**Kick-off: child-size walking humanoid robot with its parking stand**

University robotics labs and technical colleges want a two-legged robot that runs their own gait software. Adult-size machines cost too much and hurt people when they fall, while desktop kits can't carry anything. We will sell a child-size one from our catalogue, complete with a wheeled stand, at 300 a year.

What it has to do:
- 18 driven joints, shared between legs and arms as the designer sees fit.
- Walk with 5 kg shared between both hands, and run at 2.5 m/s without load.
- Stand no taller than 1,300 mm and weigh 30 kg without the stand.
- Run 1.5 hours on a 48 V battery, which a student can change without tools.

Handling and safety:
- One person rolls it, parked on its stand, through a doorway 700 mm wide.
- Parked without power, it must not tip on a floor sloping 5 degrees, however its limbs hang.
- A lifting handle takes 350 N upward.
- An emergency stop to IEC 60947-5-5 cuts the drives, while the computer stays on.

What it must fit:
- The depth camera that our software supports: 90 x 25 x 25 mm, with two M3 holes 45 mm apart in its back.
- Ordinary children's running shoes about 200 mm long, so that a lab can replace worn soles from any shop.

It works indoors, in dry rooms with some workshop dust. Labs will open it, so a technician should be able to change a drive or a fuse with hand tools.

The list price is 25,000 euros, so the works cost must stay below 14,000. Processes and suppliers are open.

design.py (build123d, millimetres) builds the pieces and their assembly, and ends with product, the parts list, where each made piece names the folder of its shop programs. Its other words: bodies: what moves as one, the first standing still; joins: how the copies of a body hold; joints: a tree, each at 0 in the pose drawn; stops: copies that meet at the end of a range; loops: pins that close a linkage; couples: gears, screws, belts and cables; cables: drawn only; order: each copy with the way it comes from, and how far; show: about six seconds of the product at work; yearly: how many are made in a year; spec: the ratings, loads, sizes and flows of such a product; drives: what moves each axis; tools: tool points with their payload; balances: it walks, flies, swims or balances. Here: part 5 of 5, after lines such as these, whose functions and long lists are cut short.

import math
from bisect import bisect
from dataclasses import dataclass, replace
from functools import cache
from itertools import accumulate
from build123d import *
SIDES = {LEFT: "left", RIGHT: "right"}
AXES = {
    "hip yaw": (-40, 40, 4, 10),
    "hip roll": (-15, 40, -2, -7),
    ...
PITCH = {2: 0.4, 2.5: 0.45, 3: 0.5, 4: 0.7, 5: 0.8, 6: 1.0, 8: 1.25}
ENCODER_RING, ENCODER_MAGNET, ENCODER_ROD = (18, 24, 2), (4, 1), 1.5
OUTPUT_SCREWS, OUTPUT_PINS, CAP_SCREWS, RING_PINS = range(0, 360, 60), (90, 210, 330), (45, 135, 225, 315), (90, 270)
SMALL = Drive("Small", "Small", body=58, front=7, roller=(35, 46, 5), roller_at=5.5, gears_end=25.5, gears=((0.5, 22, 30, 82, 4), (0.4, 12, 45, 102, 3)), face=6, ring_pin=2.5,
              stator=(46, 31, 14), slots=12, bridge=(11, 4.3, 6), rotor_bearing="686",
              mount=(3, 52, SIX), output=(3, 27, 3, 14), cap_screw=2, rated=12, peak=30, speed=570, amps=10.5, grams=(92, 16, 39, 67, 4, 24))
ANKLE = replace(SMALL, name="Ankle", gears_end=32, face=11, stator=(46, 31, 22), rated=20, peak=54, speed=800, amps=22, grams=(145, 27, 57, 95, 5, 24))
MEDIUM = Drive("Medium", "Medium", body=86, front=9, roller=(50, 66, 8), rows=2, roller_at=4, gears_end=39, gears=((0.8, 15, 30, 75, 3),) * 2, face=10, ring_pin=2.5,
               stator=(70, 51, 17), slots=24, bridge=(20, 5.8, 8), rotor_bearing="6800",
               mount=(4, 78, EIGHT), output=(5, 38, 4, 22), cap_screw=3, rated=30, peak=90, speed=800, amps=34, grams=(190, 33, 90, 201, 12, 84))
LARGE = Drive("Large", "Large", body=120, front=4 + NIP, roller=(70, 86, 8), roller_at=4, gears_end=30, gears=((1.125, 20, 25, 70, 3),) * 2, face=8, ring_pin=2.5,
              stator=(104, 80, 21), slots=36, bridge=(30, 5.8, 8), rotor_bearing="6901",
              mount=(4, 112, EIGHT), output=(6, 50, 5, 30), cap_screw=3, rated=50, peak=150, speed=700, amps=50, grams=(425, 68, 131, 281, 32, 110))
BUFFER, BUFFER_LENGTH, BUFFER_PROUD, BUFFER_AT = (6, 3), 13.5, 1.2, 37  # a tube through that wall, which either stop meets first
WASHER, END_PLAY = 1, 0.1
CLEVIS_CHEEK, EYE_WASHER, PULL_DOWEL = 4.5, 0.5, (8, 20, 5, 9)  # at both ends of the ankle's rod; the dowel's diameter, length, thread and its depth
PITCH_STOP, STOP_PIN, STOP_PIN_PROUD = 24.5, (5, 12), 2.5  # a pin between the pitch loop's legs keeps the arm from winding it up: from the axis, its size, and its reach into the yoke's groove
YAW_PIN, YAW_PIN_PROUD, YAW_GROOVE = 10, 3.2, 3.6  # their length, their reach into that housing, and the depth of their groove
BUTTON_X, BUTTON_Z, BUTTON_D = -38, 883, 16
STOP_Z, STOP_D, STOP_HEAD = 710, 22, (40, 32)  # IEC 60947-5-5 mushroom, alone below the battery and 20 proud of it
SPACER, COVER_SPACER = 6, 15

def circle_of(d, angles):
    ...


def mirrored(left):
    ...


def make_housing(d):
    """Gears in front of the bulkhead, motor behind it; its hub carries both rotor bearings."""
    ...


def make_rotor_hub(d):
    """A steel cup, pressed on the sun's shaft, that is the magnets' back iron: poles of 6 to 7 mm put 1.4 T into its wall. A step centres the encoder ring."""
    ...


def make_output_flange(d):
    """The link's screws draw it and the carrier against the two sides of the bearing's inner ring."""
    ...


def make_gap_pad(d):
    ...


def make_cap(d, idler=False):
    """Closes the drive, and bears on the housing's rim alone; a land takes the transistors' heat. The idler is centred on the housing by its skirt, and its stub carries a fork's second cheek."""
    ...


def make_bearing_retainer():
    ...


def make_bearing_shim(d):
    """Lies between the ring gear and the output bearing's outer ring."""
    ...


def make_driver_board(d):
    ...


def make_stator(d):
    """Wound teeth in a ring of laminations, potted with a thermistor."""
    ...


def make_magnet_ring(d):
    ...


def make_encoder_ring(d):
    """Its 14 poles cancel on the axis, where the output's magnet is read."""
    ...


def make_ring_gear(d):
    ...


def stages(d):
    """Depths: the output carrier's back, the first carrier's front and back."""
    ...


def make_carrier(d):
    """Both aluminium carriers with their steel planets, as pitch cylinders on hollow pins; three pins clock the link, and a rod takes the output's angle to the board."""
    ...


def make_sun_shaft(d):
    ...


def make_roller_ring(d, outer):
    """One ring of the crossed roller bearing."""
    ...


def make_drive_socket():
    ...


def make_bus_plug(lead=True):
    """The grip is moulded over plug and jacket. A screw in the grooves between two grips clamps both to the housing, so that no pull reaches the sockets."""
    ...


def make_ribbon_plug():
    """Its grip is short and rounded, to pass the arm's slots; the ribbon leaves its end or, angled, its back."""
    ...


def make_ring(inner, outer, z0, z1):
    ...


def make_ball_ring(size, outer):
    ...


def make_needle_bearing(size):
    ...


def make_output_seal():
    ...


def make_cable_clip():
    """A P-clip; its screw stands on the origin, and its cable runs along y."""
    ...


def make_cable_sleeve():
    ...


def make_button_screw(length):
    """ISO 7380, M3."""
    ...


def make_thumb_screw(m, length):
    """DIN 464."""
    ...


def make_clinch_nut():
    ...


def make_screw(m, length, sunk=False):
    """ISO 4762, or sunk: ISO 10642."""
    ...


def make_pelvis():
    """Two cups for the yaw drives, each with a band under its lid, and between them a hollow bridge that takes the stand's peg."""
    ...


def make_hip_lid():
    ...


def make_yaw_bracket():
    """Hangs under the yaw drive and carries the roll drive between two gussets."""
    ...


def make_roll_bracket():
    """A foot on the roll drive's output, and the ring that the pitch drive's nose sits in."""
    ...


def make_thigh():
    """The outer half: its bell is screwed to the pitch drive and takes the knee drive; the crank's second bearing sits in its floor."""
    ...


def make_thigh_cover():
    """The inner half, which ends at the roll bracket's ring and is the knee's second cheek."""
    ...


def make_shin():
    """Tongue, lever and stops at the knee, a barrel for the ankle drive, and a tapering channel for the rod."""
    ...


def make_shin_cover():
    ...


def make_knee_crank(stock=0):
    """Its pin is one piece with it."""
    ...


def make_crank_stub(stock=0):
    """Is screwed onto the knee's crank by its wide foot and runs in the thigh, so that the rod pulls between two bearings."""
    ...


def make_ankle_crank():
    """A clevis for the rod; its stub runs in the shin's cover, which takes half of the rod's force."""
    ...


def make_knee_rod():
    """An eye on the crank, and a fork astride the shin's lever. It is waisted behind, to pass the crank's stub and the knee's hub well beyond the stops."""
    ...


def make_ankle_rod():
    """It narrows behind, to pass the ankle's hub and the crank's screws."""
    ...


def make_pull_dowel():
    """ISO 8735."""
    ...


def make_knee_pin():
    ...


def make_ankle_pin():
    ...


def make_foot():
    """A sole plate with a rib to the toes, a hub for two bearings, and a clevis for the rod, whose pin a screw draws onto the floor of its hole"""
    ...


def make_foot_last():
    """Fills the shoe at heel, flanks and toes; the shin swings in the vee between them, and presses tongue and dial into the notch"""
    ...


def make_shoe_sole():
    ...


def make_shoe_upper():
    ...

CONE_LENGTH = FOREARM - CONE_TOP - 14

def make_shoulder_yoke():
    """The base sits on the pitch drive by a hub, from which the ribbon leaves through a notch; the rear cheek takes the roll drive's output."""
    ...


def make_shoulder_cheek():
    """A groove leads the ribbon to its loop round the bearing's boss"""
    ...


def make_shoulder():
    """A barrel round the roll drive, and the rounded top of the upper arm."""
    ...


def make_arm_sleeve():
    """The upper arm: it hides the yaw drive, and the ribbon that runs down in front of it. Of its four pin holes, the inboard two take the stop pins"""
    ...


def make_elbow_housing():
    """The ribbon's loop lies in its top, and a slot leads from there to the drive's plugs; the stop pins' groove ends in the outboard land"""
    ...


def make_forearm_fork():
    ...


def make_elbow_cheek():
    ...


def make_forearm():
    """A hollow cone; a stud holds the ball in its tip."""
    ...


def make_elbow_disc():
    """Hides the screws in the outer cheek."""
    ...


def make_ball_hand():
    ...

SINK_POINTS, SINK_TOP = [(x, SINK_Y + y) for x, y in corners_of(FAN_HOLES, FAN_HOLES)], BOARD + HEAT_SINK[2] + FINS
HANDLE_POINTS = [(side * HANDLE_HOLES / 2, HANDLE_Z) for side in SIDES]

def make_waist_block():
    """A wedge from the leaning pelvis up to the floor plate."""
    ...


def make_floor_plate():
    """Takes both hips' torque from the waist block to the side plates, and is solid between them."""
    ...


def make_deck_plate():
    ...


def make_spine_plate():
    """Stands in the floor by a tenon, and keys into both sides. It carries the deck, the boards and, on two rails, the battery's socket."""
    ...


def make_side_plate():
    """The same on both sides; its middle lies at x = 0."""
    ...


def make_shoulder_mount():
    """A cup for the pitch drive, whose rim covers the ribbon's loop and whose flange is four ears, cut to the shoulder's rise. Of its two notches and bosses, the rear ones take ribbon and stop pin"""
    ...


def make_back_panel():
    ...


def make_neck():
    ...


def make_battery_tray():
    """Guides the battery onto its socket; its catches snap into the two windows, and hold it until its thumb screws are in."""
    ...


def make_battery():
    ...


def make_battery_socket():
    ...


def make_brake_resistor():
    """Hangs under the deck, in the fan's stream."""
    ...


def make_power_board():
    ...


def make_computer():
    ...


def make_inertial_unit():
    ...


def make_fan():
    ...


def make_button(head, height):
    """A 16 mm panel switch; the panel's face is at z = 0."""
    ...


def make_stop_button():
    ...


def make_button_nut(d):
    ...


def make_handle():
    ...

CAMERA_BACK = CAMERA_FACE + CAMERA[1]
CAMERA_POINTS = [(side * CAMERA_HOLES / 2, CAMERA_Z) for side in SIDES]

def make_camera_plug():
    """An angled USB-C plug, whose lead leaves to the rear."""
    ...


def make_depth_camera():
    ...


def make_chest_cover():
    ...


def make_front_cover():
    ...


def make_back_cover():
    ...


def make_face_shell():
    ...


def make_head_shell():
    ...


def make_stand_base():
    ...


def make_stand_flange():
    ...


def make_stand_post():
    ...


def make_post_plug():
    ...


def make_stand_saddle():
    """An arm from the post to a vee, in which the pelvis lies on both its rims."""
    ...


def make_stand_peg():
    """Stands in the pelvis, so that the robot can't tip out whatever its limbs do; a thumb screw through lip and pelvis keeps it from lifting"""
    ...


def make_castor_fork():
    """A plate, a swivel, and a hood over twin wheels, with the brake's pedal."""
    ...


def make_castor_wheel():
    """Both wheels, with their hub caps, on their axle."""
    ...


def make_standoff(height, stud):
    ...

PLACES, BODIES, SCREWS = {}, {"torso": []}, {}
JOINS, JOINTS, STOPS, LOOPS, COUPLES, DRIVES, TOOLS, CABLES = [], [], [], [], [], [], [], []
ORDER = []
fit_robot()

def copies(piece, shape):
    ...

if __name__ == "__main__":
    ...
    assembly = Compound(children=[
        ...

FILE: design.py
        *copies("Small output flange", make_output_flange(SMALL)),  # Small output flange
        *copies("Small drive cap", make_cap(SMALL)),  # Small drive cap
        *copies("Small driver board", make_driver_board(SMALL)),  # Small driver board
        *copies("Ankle drive housing", make_housing(ANKLE)),  # Ankle drive housing
        *copies("Ankle rotor hub", make_rotor_hub(ANKLE)),  # Ankle rotor hub
        *copies("Ankle stator", make_stator(ANKLE)),  # Ankle stator
        *copies("Ankle rotor magnets", make_magnet_ring(ANKLE)),  # Ankle rotor magnets
        *copies("Ankle rotor encoder ring", make_encoder_ring(ANKLE)),  # Ankle rotor encoder ring
        *copies("Ankle planet carrier", make_carrier(ANKLE)),  # Ankle planet carrier
        *copies("Ankle sun shaft", make_sun_shaft(ANKLE)),  # Ankle sun shaft
        *copies("Ankle ring gear", make_ring_gear(ANKLE)),  # Ankle ring gear
        *copies("Medium drive housing", make_housing(MEDIUM)),  # Medium drive housing
        *copies("Medium rotor hub", make_rotor_hub(MEDIUM)),  # Medium rotor hub
        *copies("Medium stator", make_stator(MEDIUM)),  # Medium stator
        *copies("Medium rotor magnets", make_magnet_ring(MEDIUM)),  # Medium rotor magnets
        *copies("Medium rotor encoder ring", make_encoder_ring(MEDIUM)),  # Medium rotor encoder ring
        *copies("Medium planet carrier", make_carrier(MEDIUM)),  # Medium planet carrier
        *copies("Medium sun shaft", make_sun_shaft(MEDIUM)),  # Medium sun shaft
        *copies("Medium ring gear", make_ring_gear(MEDIUM)),  # Medium ring gear
        *copies("Medium output bearing outer ring", make_roller_ring(MEDIUM, outer=True)),  # Medium output bearing outer ring
        *copies("Medium output bearing inner ring", make_roller_ring(MEDIUM, outer=False)),  # Medium output bearing inner ring
        *copies("Medium bearing shim", make_bearing_shim(MEDIUM)),  # Medium bearing shim
        *copies("Medium output flange", make_output_flange(MEDIUM)),  # Medium output flange
        *copies("Medium drive cap", make_cap(MEDIUM)),  # Medium drive cap
        *copies("Medium driver board", make_driver_board(MEDIUM)),  # Medium driver board
        *copies("Large drive housing", make_housing(LARGE)),  # Large drive housing
        *copies("Large rotor hub", make_rotor_hub(LARGE)),  # Large rotor hub
        *copies("Large stator", make_stator(LARGE)),  # Large stator
        *copies("Large rotor magnets", make_magnet_ring(LARGE)),  # Large rotor magnets
        *copies("Large rotor encoder ring", make_encoder_ring(LARGE)),  # Large rotor encoder ring
        *copies("Large planet carrier", make_carrier(LARGE)),  # Large planet carrier
        *copies("Large sun shaft", make_sun_shaft(LARGE)),  # Large sun shaft
        *copies("Large ring gear", make_ring_gear(LARGE)),  # Large ring gear
        *copies("Large output bearing outer ring", make_roller_ring(LARGE, outer=True)),  # Large output bearing outer ring
        *copies("Large output bearing inner ring", make_roller_ring(LARGE, outer=False)),  # Large output bearing inner ring
        *copies("Large bearing shim", make_bearing_shim(LARGE)),  # Large bearing shim
        *copies("Large output flange", make_output_flange(LARGE)),  # Large output flange
        *copies("Large drive cap", make_cap(LARGE)),  # Large drive cap
        *copies("Large driver board", make_driver_board(LARGE)),  # Large driver board
        *copies("Elbow disc", make_elbow_disc()),  # Elbow disc
        *copies("Idler cap", make_cap(SMALL, idler=True)),  # Idler cap
        *copies("Bearing retainer", make_bearing_retainer()),  # Bearing retainer
        *copies("Output encoder magnet", make_ring(0, ENCODER_MAGNET[0], 0, -ENCODER_MAGNET[1])),  # Output encoder magnet
        *copies("Drive socket", make_drive_socket()),  # Drive socket
        *copies("Bus plug", make_bus_plug()),  # Bus plug
        *copies("Small gap pad", make_gap_pad(SMALL)),  # Small gap pad
        *copies("Large gap pad", make_gap_pad(LARGE)),  # Large gap pad
        *copies("Output seal", make_output_seal()),  # Output seal
        *copies("Bearing 686 outer ring", make_ball_ring("686", outer=True)),  # Bearing 686 outer ring
        *copies("Bearing 686 inner ring", make_ball_ring("686", outer=False)),  # Bearing 686 inner ring
        *copies("Bearing 6800 outer ring", make_ball_ring("6800", outer=True)),  # Bearing 6800 outer ring
        *copies("Bearing 6800 inner ring", make_ball_ring("6800", outer=False)),  # Bearing 6800 inner ring
        *copies("Bearing 6801 outer ring", make_ball_ring("6801", outer=True)),  # Bearing 6801 outer ring
        *copies("Bearing 6801 inner ring", make_ball_ring("6801", outer=False)),  # Bearing 6801 inner ring
        *copies("Bearing 6901 outer ring", make_ball_ring("6901", outer=True)),  # Bearing 6901 outer ring
        *copies("Bearing 6901 inner ring", make_ball_ring("6901", outer=False)),  # Bearing 6901 inner ring
        *copies("Bearing 6002 outer ring", make_ball_ring("6002", outer=True)),  # Bearing 6002 outer ring
        *copies("Bearing 6002 inner ring", make_ball_ring("6002", outer=False)),  # Bearing 6002 inner ring
        *copies("Needle bearing HN0808", make_needle_bearing("HN0808")),  # Needle bearing HN0808
        *copies("Needle bearing HN1010", make_needle_bearing("HN1010")),  # Needle bearing HN1010
        *copies("Needle bearing HN1210", make_needle_bearing("HN1210")),  # Needle bearing HN1210
        *copies("Needle bearing HK1522", make_needle_bearing("HK1522")),  # Needle bearing HK1522
        *copies("Pelvis", make_pelvis()),  # Pelvis
        *copies("Yaw bracket", make_yaw_bracket()),  # Yaw bracket
        *copies("Roll bracket", make_roll_bracket()),  # Roll bracket
        *copies("Ankle crank", make_ankle_crank()),  # Ankle crank
        *copies("Foot left", make_foot()),  # Foot left
        *copies("Foot right", mirrored(make_foot())),  # Foot right
        *copies("Foot last", make_foot_last()),  # Foot last
        *copies("Knee crank", make_knee_crank()),  # Knee crank
        *copies("Knee crank stub", make_crank_stub()),  # Knee crank stub
        *copies("Knee rod", make_knee_rod()),  # Knee rod
        *copies("Ankle rod", make_ankle_rod()),  # Ankle rod
        *copies("Knee pin", make_knee_pin()),  # Knee pin
        *copies("Ankle pin", make_ankle_pin()),  # Ankle pin
        *copies("Thigh left", make_thigh()),  # Thigh left
        *copies("Thigh right", mirrored(make_thigh())),  # Thigh right
        *copies("Thigh cover left", make_thigh_cover()),  # Thigh cover left
        *copies("Thigh cover right", mirrored(make_thigh_cover())),  # Thigh cover right
        *copies("Shin left", make_shin()),  # Shin left
        *copies("Shin right", mirrored(make_shin())),  # Shin right
        *copies("Shin cover left", make_shin_cover()),  # Shin cover left
        *copies("Shin cover right", mirrored(make_shin_cover())),  # Shin cover right
        *copies("Knee lever pin", make_ring(0, 10.01, -10, 10)),  # Knee lever pin
        *copies("Knee buffer", make_ring(BUFFER[1], BUFFER[0] - 0.05, 0, -BUFFER_LENGTH)),  # Knee buffer
        *copies("Cover dowel", make_ring(0, 4, 0, 10)),  # Cover dowel
        *copies("Washer M3", make_ring(3.2, 7, 0, 0.5)),  # Washer M3
        *copies("Stop pin", make_ring(0, STOP_PIN[0], 0, STOP_PIN[1])),  # Stop pin
        *copies("Yaw stop pin", make_ring(0, STOP_PIN[0], 0, YAW_PIN)),  # Yaw stop pin
        *copies("Ribbon plug", make_ribbon_plug()),  # Ribbon plug
        *copies("Bus terminator", make_bus_plug(lead=False)),  # Bus terminator
        *copies("Cable clip", make_cable_clip()),  # Cable clip
        *copies("Cable sleeve", make_cable_sleeve()),  # Cable sleeve
        *copies("Ankle rod pin", make_pull_dowel()),  # Ankle rod pin
        *copies("Rod thrust washer", make_ring(8.1, 14, -EYE_WASHER / 2, EYE_WASHER / 2)),  # Rod thrust washer
        *copies("Knee thrust washer", make_ring(15.1, 28, 0, WASHER)),  # Knee thrust washer
        *copies("Ankle thrust washer", make_ring(12.1, 20, 0, WASHER)),  # Ankle thrust washer
        *copies("Shoe sole", make_shoe_sole()),  # Shoe sole
        *copies("Shoe upper", make_shoe_upper()),  # Shoe upper
        *copies("Hip lid", make_hip_lid()),  # Hip lid
        *copies("Shoulder yoke", make_shoulder_yoke()),  # Shoulder yoke
        *copies("Shoulder cheek", make_shoulder_cheek()),  # Shoulder cheek
        *copies("Arm sleeve", make_arm_sleeve()),  # Arm sleeve
        *copies("Elbow housing", make_elbow_housing()),  # Elbow housing
        *copies("Shoulder mount", make_shoulder_mount()),  # Shoulder mount
        *copies("Floor plate", make_floor_plate()),  # Floor plate
        *copies("Deck plate", make_deck_plate()),  # Deck plate
        *copies("Spine plate", make_spine_plate()),  # Spine plate
        *copies("Side plate", make_side_plate()),  # Side plate
        *copies("Shoulder left", make_shoulder()),  # Shoulder left
        *copies("Shoulder right", mirrored(make_shoulder())),  # Shoulder right
        *copies("Forearm fork left", make_forearm_fork()),  # Forearm fork left
        *copies("Forearm fork right", mirrored(make_forearm_fork())),  # Forearm fork right
        *copies("Elbow cheek left", make_elbow_cheek()),  # Elbow cheek left
        *copies("Elbow cheek right", mirrored(make_elbow_cheek())),  # Elbow cheek right
        *copies("Forearm", make_forearm()),  # Forearm

        *copies("Hand stud", make_ring(0, 8, 0, -30)),  # Hand stud
        *copies("Ball hand", make_ball_hand()),  # Ball hand
        *copies("Waist block", make_waist_block()),  # Waist block
        *copies("Back panel", make_back_panel()),  # Back panel
        *copies("Neck", make_neck()),  # Neck
        *copies("Stand base", make_stand_base()),  # Stand base
        *copies("Stand flange", make_stand_flange()),  # Stand flange
        *copies("Stand post", make_stand_post()),  # Stand post
        *copies("Stand saddle", make_stand_saddle()),  # Stand saddle
        *copies("Stand peg", make_stand_peg()),  # Stand peg
        *copies("Post plug", make_post_plug()),  # Post plug
        *copies("Stand lock screw", make_thumb_screw(8, 25)),  # Stand lock screw
        *copies("Battery tray", make_battery_tray()),  # Battery tray
        *copies("Chest cover", make_chest_cover()),  # Chest cover
        *copies("Front cover", make_front_cover()),  # Front cover
        *copies("Back cover", make_back_cover()),  # Back cover
        *copies("Face shell", make_face_shell()),  # Face shell
        *copies("Head shell", make_head_shell()),  # Head shell
        *copies("Power board", make_power_board()),  # Power board
        *copies("Battery", make_battery()),  # Battery
        *copies("Battery socket", make_battery_socket()),  # Battery socket
        *copies("Battery screw", make_thumb_screw(4, 12)),  # Battery screw
        *copies("Clinch nut", make_clinch_nut()),  # Clinch nut
        *copies("Brake resistor", make_brake_resistor()),  # Brake resistor
        *copies("Computer", make_computer()),  # Computer
        *copies("Inertial unit", make_inertial_unit()),  # Inertial unit
        *copies("Depth camera", make_depth_camera()),  # Depth camera
        *copies("Camera plug", make_camera_plug()),  # Camera plug
        *copies("Fan", make_fan()),  # Fan
        *copies("Stop button", make_stop_button()),  # Stop button
        *copies("Power button", make_button(19, 3)),  # Power button
        *copies("Button nut", make_button_nut(BUTTON_D)),  # Button nut
        *copies("Stop button nut", make_button_nut(STOP_D)),  # Stop button nut
        *copies("Handle", make_handle()),  # Handle
        *copies("Board standoff", make_standoff(SPACER, 5)),  # Board standoff
        *copies("Cover standoff", make_standoff(COVER_SPACER, 6)),  # Cover standoff
        *copies("Insert", make_ring(3, 4, 0, -4)),  # Insert
        *copies("Castor fork", make_castor_fork()),  # Castor fork
        *copies("Castor wheel", make_castor_wheel()),  # Castor wheel
        *copies("Screw M2x6", make_screw(2, 6)),  # Screw M2x6
        *copies("Screw M2x10", make_screw(2, 10)),  # Screw M2x10
        *copies("Screw M3x6", make_screw(3, 6)),  # Screw M3x6
        *copies("Screw M3x8", make_screw(3, 8)),  # Screw M3x8
        *copies("Screw M3x10", make_screw(3, 10)),  # Screw M3x10
        *copies("Screw M3x12", make_screw(3, 12)),  # Screw M3x12
        *copies("Screw M3x14", make_screw(3, 14)),  # Screw M3x14
        *copies("Screw M3x16", make_screw(3, 16)),  # Screw M3x16
        *copies("Screw M4x10", make_screw(4, 10)),  # Screw M4x10
        *copies("Screw M4x12", make_screw(4, 12)),  # Screw M4x12
        *copies("Screw M4x16", make_screw(4, 16)),  # Screw M4x16
        *copies("Screw M4x45", make_screw(4, 45)),  # Screw M4x45
        *copies("Screw M4x55", make_screw(4, 55)),  # Screw M4x55
        *copies("Screw M5x12", make_screw(5, 12)),  # Screw M5x12
        *copies("Screw M5x20", make_screw(5, 20)),  # Screw M5x20
        *copies("Screw M5x50", make_screw(5, 50)),  # Screw M5x50
        *copies("Screw M6x16", make_screw(6, 16)),  # Screw M6x16
        *copies("Screw M6x20", make_screw(6, 20)),  # Screw M6x20
        *copies("Screw M6x35", make_screw(6, 35)),  # Screw M6x35
        *copies("Screw M6x55", make_screw(6, 55)),  # Screw M6x55
        *copies("Screw M3x8 sunk", make_screw(3, 8, sunk=True)),  # Screw M3x8 sunk
        *copies("Screw M3x10 sunk", make_screw(3, 10, sunk=True)),  # Screw M3x10 sunk
        *copies("Screw M3x12 sunk", make_screw(3, 12, sunk=True)),  # Screw M3x12 sunk
        *copies("Screw M5x16 sunk", make_screw(5, 16, sunk=True)),  # Screw M5x16 sunk
        *copies("Screw M6x12 sunk", make_screw(6, 12, sunk=True)),  # Screw M6x12 sunk
        *copies("Screw M6x20 sunk", make_screw(6, 20, sunk=True)),  # Screw M6x20 sunk
        *copies("Screw M3x8 button", make_button_screw(8)),  # Screw M3x8 button
        *copies("Screw M3x12 button", make_button_screw(12)),  # Screw M3x12 button
    ])

AL6061, AL7075 = "aluminium 6061-T6", "aluminium 7075-T6"
CRMO = "alloy steel 42CrMo4"  # bought quenched and tempered, and machined so
SHIM_STEEL = "stainless steel 304"
SILVER, BLACK, GREY, DARK = "anodised aluminium", "#1d1d20 anodised", "#85858c paint", "#38383d plastic"
SHOE, CASTOR = "child's running shoe with dial lace, 200 long", "twin-wheel swivel castor 40 with brake, 25 kg"
ROTOR_RING = "magnetic encoder ring 24 x 18 x 2, 14 poles"


def made(name, material, finish, **words):
    return {name: {"folder": name.lower().replace(" ", "_"), "material": material, "finish": finish, **words}}


def bought(name, material, finish, grams, **words):
    return {"bought": name, "material": material, "finish": finish, "grams": grams, **words}


def thread(m, start, end, male=False):
    return {"male": male, "d": m, "pitch": PITCH.get(m, 1), "from": list(start), "to": list(end)}


def motor(d):
    """Wound to order; its sizes are estimates"""
    return f"frameless brushless motor {d.stator[0]} x {d.stator[2]}, {d.slots} slots {d.slots * 7 // 6} poles, with thermistor, 48 V {d.amps} A peak, {d.peak / d.ratio / 0.9:.1f} N m peak"


def gears(d):
    """Cut to order."""
    return f"two-stage planetary gear set {d.roller[1]} x {d.gears_end - d.roller_end:g}, {d.ratio:.0f}:1"


def rollers(d):
    return "sealed full-complement " * (d.family != "Small") + "crossed roller bearing {} x {} x {}".format(*d.roller) + ", ground flush for pairing" * (d.rows > 1)


def carrier_threads(d):
    return [thread(d.output[0], (*p, -d.roller_at - 2.1), (*p, -stages(d)[0])) for p in circle_of(d.output[1], OUTPUT_SCREWS)]


def pose(seconds, left, right):
    move = {f"{hand} {name}": angle - AXES[name][2 + k] for k, (hand, angles) in enumerate(zip(SIDES.values(), (left, right))) for name, angle in zip(AXES, angles)}
    return {"move": move, "seconds": seconds}


KNEE_UP, HEEL_UP = (0, 0, 92, 85, -10, -40, 12, 0, 70), (0, 0, 52, 112, -10, 45, 12, -15, 100)
TUCK, CHEER = (0, 0, 80, 100, -10, 0, 14, 0, 85), (16, 10, 80, 60, 15, 120, 40, 35, 30)
REST = [[limits[k] for limits in AXES.values()] for k in (2, 3)]

product = {
    "name": "Noetix N2 humanoid robot on its stand",
    "yearly": 300,
    "pieces": {
        **made("Small drive housing", AL7075, BLACK),
        **made("Small rotor hub", CRMO, "blackened steel"),
        "Small stator": bought(motor(SMALL), "electrical steel M270-35A", "copper", SMALL.grams[0]),
        "Small rotor magnets": bought(motor(SMALL), "NdFeB", "nickel", SMALL.grams[1]),
        "Small rotor encoder ring": bought(ROTOR_RING, "NdFeB", "nickel", 3),
        "Small planet carrier": bought(gears(SMALL), "case-hardening steel 16MnCr5", "steel", SMALL.grams[3], threads=carrier_threads(SMALL)),
        "Small sun shaft": bought(gears(SMALL), "case-hardening steel 16MnCr5", "steel", SMALL.grams[4]),
        "Small ring gear": bought(gears(SMALL), "alloy steel 42CrMo4", "blackened steel", SMALL.grams[2]),
        "Small output bearing outer ring": bought(rollers(SMALL), "bearing steel 100Cr6", "steel", SMALL.grams[5] / 2),
        "Small output bearing inner ring": bought(rollers(SMALL), "bearing steel 100Cr6", "steel", SMALL.grams[5] / 2),
        **made("Small bearing shim", SHIM_STEEL, "steel"),
        **made("Small output flange", AL7075, SILVER),
        **made("Small drive cap", AL6061, BLACK),
        **made("Small driver board", "FR4", "green plastic"),
        **made("Ankle drive housing", AL7075, BLACK),
        **made("Ankle rotor hub", CRMO, "blackened steel"),
        "Ankle stator": bought(motor(ANKLE), "electrical steel M270-35A", "copper", ANKLE.grams[0]),
        "Ankle rotor magnets": bought(motor(ANKLE), "NdFeB", "nickel", ANKLE.grams[1]),
        "Ankle rotor encoder ring": bought(ROTOR_RING, "NdFeB", "nickel", 3),
        "Ankle planet carrier": bought(gears(ANKLE), "case-hardening steel 16MnCr5", "steel", ANKLE.grams[3], threads=carrier_threads(ANKLE)),
        "Ankle sun shaft": bought(gears(ANKLE), "case-hardening steel 16MnCr5", "steel", ANKLE.grams[4]),
        "Ankle ring gear": bought(gears(ANKLE), "alloy steel 42CrMo4", "blackened steel", ANKLE.grams[2]),
        **made("Medium drive housing", AL7075, BLACK),
        **made("Medium rotor hub", CRMO, "blackened steel"),
        "Medium stator": bought(motor(MEDIUM), "electrical steel M270-35A", "copper", MEDIUM.grams[0]),
        "Medium rotor magnets": bought(motor(MEDIUM), "NdFeB", "nickel", MEDIUM.grams[1]),
        "Medium rotor encoder ring": bought(ROTOR_RING, "NdFeB", "nickel", 3),
        "Medium planet carrier": bought(gears(MEDIUM), "case-hardening steel 16MnCr5", "steel", MEDIUM.grams[3], threads=carrier_threads(MEDIUM)),
        "Medium sun shaft": bought(gears(MEDIUM), "case-hardening steel 16MnCr5", "steel", MEDIUM.grams[4]),
        "Medium ring gear": bought(gears(MEDIUM), "alloy steel 42CrMo4", "blackened steel", MEDIUM.grams[2]),
        "Medium output bearing outer ring": bought(rollers(MEDIUM), "bearing steel 100Cr6", "steel", MEDIUM.grams[5] / 2),
        "Medium output bearing inner ring": bought(rollers(MEDIUM), "bearing steel 100Cr6", "steel", MEDIUM.grams[5] / 2),
        **made("Medium bearing shim", SHIM_STEEL, "steel"),
        **made("Medium output flange", AL7075, SILVER),
        **made("Medium drive cap", AL6061, BLACK),
        **made("Medium driver board", "FR4", "green plastic"),
        **made("Large drive housing", AL7075, BLACK),
        **made("Large rotor hub", CRMO, "blackened steel"),
        "Large stator": bought(motor(LARGE), "electrical steel M270-35A", "copper", LARGE.grams[0]),
        "Large rotor magnets": bought(motor(LARGE), "NdFeB", "nickel", LARGE.grams[1]),
        "Large rotor encoder ring": bought(ROTOR_RING, "NdFeB", "nickel", 3),
        "Large planet carrier": bought(gears(LARGE), "case-hardening steel 16MnCr5", "steel", LARGE.grams[3], threads=carrier_threads(LARGE)),
        "Large sun shaft": bought(gears(LARGE), "case-hardening steel 16MnCr5", "steel", LARGE.grams[4]),
        "Large ring gear": bought(gears(LARGE), "alloy steel 42CrMo4", "blackened steel", LARGE.grams[2]),
        "Large output bearing outer ring": bought(rollers(LARGE), "bearing steel 100Cr6", "steel", LARGE.grams[5] / 2),
        "Large output bearing inner ring": bought(rollers(LARGE), "bearing steel 100Cr6", "steel", LARGE.grams[5] / 2),
        **made("Large bearing shim", SHIM_STEEL, "steel"),
        **made("Large output flange", AL7075, SILVER),
        **made("Large drive cap", AL6061, BLACK),
        **made("Large driver board", "FR4", "green plastic"),
        **made("Elbow disc", "aluminium 5052-H32", SILVER),
        **made("Idler cap", AL7075, SILVER),
        **made("Bearing retainer", AL7075, BLACK),
        "Output encoder magnet": bought("encoder magnet 4 x 1, diametric", "NdFeB", "nickel", 0.1),
        "Drive socket": bought("board connector XT30PW (2+2), 30 A with two signal contacts", "PA6", "black plastic", 2),
        "Bus plug": bought("lead plug XT30 (2+2), 30 A, with moulded grip and strain relief", "PA6", "black plastic", 3),
        "Small gap pad": bought("insulating thermal pad 27 x 6 x 1.5, 6 W/mK", "silicone", "grey rubber", 0.5),
        "Large gap pad": bought("insulating thermal pad 37 x 8 x 1.5, 6 W/mK", "silicone", "grey rubber", 1),
        "Output seal": {"bought": "ORING 38x2", "material": "rubber NBR"},
        "Bearing 686 outer ring": {"bought": "BEARING 686"},
        "Bearing 686 inner ring": {"bought": "BEARING 686"},
        "Bearing 6800 outer ring": {"bought": "BEARING 6800"},
        "Bearing 6800 inner ring": {"bought": "BEARING 6800"},
        "Bearing 6801 outer ring": {"bought": "BEARING 6801"},
        "Bearing 6801 inner ring": {"bought": "BEARING 6801"},
        "Bearing 6901 outer ring": {"bought": "BEARING 6901"},
        "Bearing 6901 inner ring": {"bought": "BEARING 6901"},
        "Bearing 6002 outer ring": {"bought": "BEARING 6002"},
        "Bearing 6002 inner ring": {"bought": "BEARING 6002"},
        "Needle bearing HN0808": bought("needle roller bearing HN0808", "bearing steel 100Cr6", "steel", 3),
        "Needle bearing HN1010": bought("needle roller bearing HN1010", "bearing steel 100Cr6", "steel", 5),
        "Needle bearing HN1210": bought("needle roller bearing HN1210", "bearing steel 100Cr6", "steel", 5),
        "Needle bearing HK1522": bought("needle roller bearing HK1522", "bearing steel 100Cr6", "steel", 20),
        **made("Pelvis", AL7075, SILVER),
        **made("Yaw bracket", AL7075, SILVER),
        **made("Roll bracket", AL7075, SILVER),
        **made("Ankle crank", AL7075, SILVER),
        **made("Foot left", AL7075, SILVER),
        **made("Foot right", AL7075, SILVER),
        **made("Foot last", "PA12", "black plastic"),
        **made("Knee crank", CRMO, "blackened steel"),
        **made("Knee crank stub", CRMO, "blackened steel"),
        **made("Knee rod", AL7075, BLACK),
        **made("Ankle rod", AL7075, BLACK),
        **made("Knee pin", "bearing steel 100Cr6", "steel"),
        **made("Ankle pin", "bearing steel 100Cr6", "steel"),
        **made("Thigh left", AL7075, SILVER),
        **made("Thigh right", AL7075, SILVER),
        **made("Thigh cover left", AL7075, SILVER),
        **made("Thigh cover right", AL7075, SILVER),
        **made("Shin left", AL7075, SILVER),
        **made("Shin right", AL7075, SILVER),
        **made("Shin cover left", AL7075, SILVER),
        **made("Shin cover right", AL7075, SILVER),
        "Knee lever pin": bought("hardened dowel ISO 8734 10 m6 x 20", "bearing steel 100Cr6", "steel", 12),
        "Knee buffer": bought("hollow polyurethane cord 6 x 3, 90 Shore A", "TPU", "black rubber", 0.4),
        "Cover dowel": {"bought": "ISO2338 4x10"},
        "Stop pin": bought("hardened dowel ISO 8734 5 m6 x 12", "bearing steel 100Cr6", "steel", 2),
        "Yaw stop pin": bought("hardened dowel ISO 8734 5 m6 x 10", "bearing steel 100Cr6", "steel", 1.5),
        "Washer M3": {"bought": "ISO7089 M3"},
        "Bus terminator": bought("plug XT30 (2+2) with 120 ohm CAN terminator in its grip", "PA6", "black plastic", 2),
        "Ribbon plug": bought("ribbon plug XT30 (2+2), 30 A, with short moulded grip, straight or angled", "PA6", "black plastic", 2),
        "Cable clip": bought("P-clip for 5 mm cable, M3", "PA6", "black plastic", 0.5),
        "Cable sleeve": bought("oblong cable grommet 20 x 9, open", "rubber EPDM", "black rubber", 0.3),
        "Ankle rod pin": bought("hardened pull dowel ISO 8735 8 m6 x 20", "bearing steel 100Cr6", "steel", 6.5,
                                threads=[thread(PULL_DOWEL[2], (0, 0, PULL_DOWEL[1]), (0, 0, PULL_DOWEL[1] - PULL_DOWEL[3]))]),
        "Rod thrust washer": bought("thrust washer 8 x 14 x 0.5", "phosphor bronze", "bronze", 0.5),
        "Knee thrust washer": bought("thrust washer 15 x 28 x 1", "phosphor bronze", "bronze", 4),
        "Ankle thrust washer": bought("thrust washer 12 x 20 x 1", "phosphor bronze", "bronze", 2),
        "Shoe sole": bought(SHOE, "foam", "white plastic", 80),
        "Shoe upper": bought(SHOE, "fabric", "#1b1d33 fabric", 80),
        **made("Hip lid", AL6061, SILVER),
        **made("Shoulder yoke", AL6061, SILVER),
        **made("Shoulder cheek", AL6061, SILVER),
        **made("Arm sleeve", AL6061, SILVER),
        **made("Elbow housing", AL6061, SILVER),
        **made("Shoulder mount", AL6061, SILVER),
        **made("Floor plate", AL7075, SILVER),
        **made("Deck plate", AL6061, SILVER),
        **made("Spine plate", AL6061, SILVER),
        **made("Side plate", AL6061, SILVER),
        **made("Shoulder left", AL6061, SILVER),
        **made("Shoulder right", AL6061, SILVER),
        **made("Forearm fork left", AL6061, SILVER),
        **made("Forearm fork right", AL6061, SILVER),
        **made("Elbow cheek left", AL6061, SILVER),
        **made("Elbow cheek right", AL6061, SILVER),
        **made("Forearm", AL6061, SILVER, threads=[thread(8, (0, 0, -CONE_LENGTH), (0, 0, 18 - CONE_LENGTH))]),
        "Hand stud": {"bought": "ROD M8x30"},
        "Ball hand": bought("rubber ball knob 36 with M8 bush", "rubber NR", "black rubber", 32, threads=[thread(8, (0, 0, 14), (0, 0, -2))]),
        **made("Waist block", AL6061, BLACK),
        **made("Back panel", AL6061, BLACK),
        **made("Neck", AL6061, BLACK),
        **made("Stand base", AL6061, BLACK),
        **made("Stand flange", AL6061, BLACK),
        **made("Stand post", AL6061, BLACK),
        **made("Stand saddle", AL6061, BLACK),
        **made("Stand peg", AL6061, BLACK),
        "Post plug": bought("rubber end plug for tube 40 x 3", "rubber EPDM", "black rubber", 8),
        "Stand lock screw": bought("thumb screw M8 x 25 with plastic knob 30", "bolt steel 23MnB4", "black plastic", 22, threads=[thread(8, (0, 0, 0), (0, 0, -25), male=True)]),
        **made("Battery tray", "PA12", "black plastic"),
        **made("Chest cover", "PC-ABS", GREY),
        **made("Front cover", "PC-ABS", DARK),
        **made("Back cover", "PC-ABS", DARK),
        **made("Face shell", "PC", "black gloss plastic"),
        **made("Head shell", "PC", "black gloss plastic"),
        **made("Power board", "FR4", "green plastic"),
        "Battery": bought("quick-release lithium battery 48 V 7 Ah with protection board and thermistor", "PC-ABS V0", "black plastic", 2200),
        "Battery socket": bought("blind-mate battery connector 90 A", "PA6", "yellow plastic", 15),
        "Battery screw": bought("knurled thumb screw DIN 464 M4 x 12", "stainless steel 303", "blackened steel", 8, threads=[thread(4, (0, 0, 0), (0, 0, -12), male=True)]),
        "Clinch nut": {"bought": "CLINCH M4"},
        "Brake resistor": bought("aluminium-housed resistor 3.3 ohm 50 W, 1 kW in pulses", "aluminium 6063-T6", "brass", 32),
        "Computer": bought("RK3588 computer 12 V 15 W with heat sink, radio and four CAN ports", "FR4", "green plastic", 150,
                           threads=[thread(3, (*p, SINK_TOP), (*p, SINK_TOP - 8)) for p in SINK_POINTS]),
        "Inertial unit": bought("inertial measurement unit 5 V", "aluminium 6061-T6", "red paint", 20),
        "Depth camera": bought("depth camera RealSense D435, USB 5 V", "aluminium 6061-T6", "black gloss paint", 72, threads=[thread(3, (x, CAMERA_BACK, z), (x, CAMERA_BACK - 4, z)) for x, z in CAMERA_POINTS]),
        "Camera plug": bought("angled USB-C plug of the camera's lead", "PA6", "black plastic", 2),
        "Fan": bought("fan 40 x 10, 12 V 1 W", "PBT-GF30", "black plastic", 14),
        "Stop button": bought("emergency stop button 22 mm with 40 mm mushroom, normally closed", "PA6", "red plastic", 35, threads=[thread(STOP_D, (0, 0, 0), (0, 0, -12), male=True)]),
        "Power button": bought("latching push switch 16 mm", "PA6", "steel", 15, threads=[thread(BUTTON_D, (0, 0, 0), (0, 0, -12), male=True)]),
        "Button nut": bought("panel nut M16 x 1", "brass C360", "nickel", 3, threads=[thread(BUTTON_D, (0, 0, 0), (0, 0, 3))]),
        "Stop button nut": bought("panel nut M22 x 1", "brass C360", "nickel", 5, threads=[thread(STOP_D, (0, 0, 0), (0, 0, 3))]),
        "Handle": bought("bow handle 120 x 10, M5", "aluminium 6061-T6", BLACK, 40, threads=[thread(5, (x, 0, 0), (x, 0, 12)) for x, _ in HANDLE_POINTS]),
        "Board standoff": bought("hexagon standoff M3 x 6, male and female", "brass C360", "brass", 1, threads=[thread(3, (0, 0, 0), (0, 0, -5), male=True), thread(3, (0, 0, SPACER), (0, 0, 1))]),
        "Cover standoff": bought("hexagon standoff M3 x 15, male and female", "brass C360", "brass", 3, threads=[thread(3, (0, 0, 0), (0, 0, -6), male=True), thread(3, (0, 0, COVER_SPACER), (0, 0, COVER_SPACER - 5))]),
        "Insert": {"bought": "INSERT M3x4"},
        "Castor fork": bought(CASTOR, "steel DC01", "blackened steel", 55),
        "Castor wheel": bought(CASTOR, "PA6", "black plastic", 25),
        # Class 10.9; those in metal are set with threadlocker
        **{name: {"bought": standard} for name, standard in SCREWS.items()},
    },
    "bodies": BODIES,
    "joins": JOINS,
    "joints": JOINTS,
    "stops": STOPS,
    "loops": LOOPS,
    "couples": COUPLES,
    # Knee and ankle torques are the drives' own, passed on 1:1. The controller holds the knee rod to 6 kN, about half of what its needles bear:
    # the full 150 N m from 23 to 121 degrees of bend, 70 with the leg straight and 120 at 130 degrees
    "drives": DRIVES,
    "tools": TOOLS,
    "balances": True,
    # Rails
    #   48 V drives: battery 7 Ah, two 40 A fuses, LTC7001 soft-start switch; 28 A steady, 80 A in bursts. The stop button opens this switch; logic stays on.
    #   12 V logic: TPS54360 on the power board behind a 3 A fuse and the power button, 3 A: computer and both fans. 5 V: the computer's ports, 1.5 A.
    #   Braking: what the battery won't take goes into the 3.3 ohm resistor, 17 A, which a chopper on the power board switches on at 57 V and off at 56 V.
    #   12 V gates, 0.1 A, and 3.3 V, 0.1 A: two step-down converters in a row on each driver board.
    # Each motor's three phases and thermistor go to the driver board in its own drive, which also reads both encoders, its bridge's temperature and the bus voltage,
    # and cuts the current back from 85 C and the braking from 58 V. There are no holding brakes.
    #   Leg branch, 2 x 1.5 mm2 PTFE and CAN, 25 A fuse, held to 15 A steady and 30 A in bursts: hip yaw and roll (34 A phase peak), hip pitch and knee (50 A), ankle (22 A).
    #   Arm branch, 2 x 0.75 mm2 PTFE and CAN, 10 A fuse: shoulder pitch and roll, arm yaw, elbow (10.5 A phase peak).
    #   From the pitch drive on it is a PTFE ribbon 8 x 1 of eight fine-stranded 0.25 mm2 cores: three for either pole, and the CAN pair.
    #   The boards carry each motor's rated current steadily, and its peak for a second.
    #   The computer's four CAN buses reach the branches through the power board, and end in a terminator. Depth camera and inertial unit: a lead each to the computer.
    #   Stop button, power button, exhaust fan and brake resistor: two cores each to the power board. The heat sink's fan: two cores to the computer's fan header.
    # Each lead ends in a keyed plug, wired to the poles moulded on it; those on power board and computer are not drawn
    "cables": CABLES,
    "order": ORDER,
    "show": [pose(0.8, TUCK, TUCK), *[pose(0.6, KNEE_UP, HEEL_UP), pose(0.6, HEEL_UP, KNEE_UP)] * 2, pose(1.2, CHEER, CHEER), pose(1, TUCK, TUCK), pose(0.8, *REST)],
    "spec": {"grams": 30000 + 4600, "volts": 48, "run_hours": 1.5,
             "loads": [{"on": "Handle-1", "newtons": 350, "way": [0, 0, 1]}]},
}
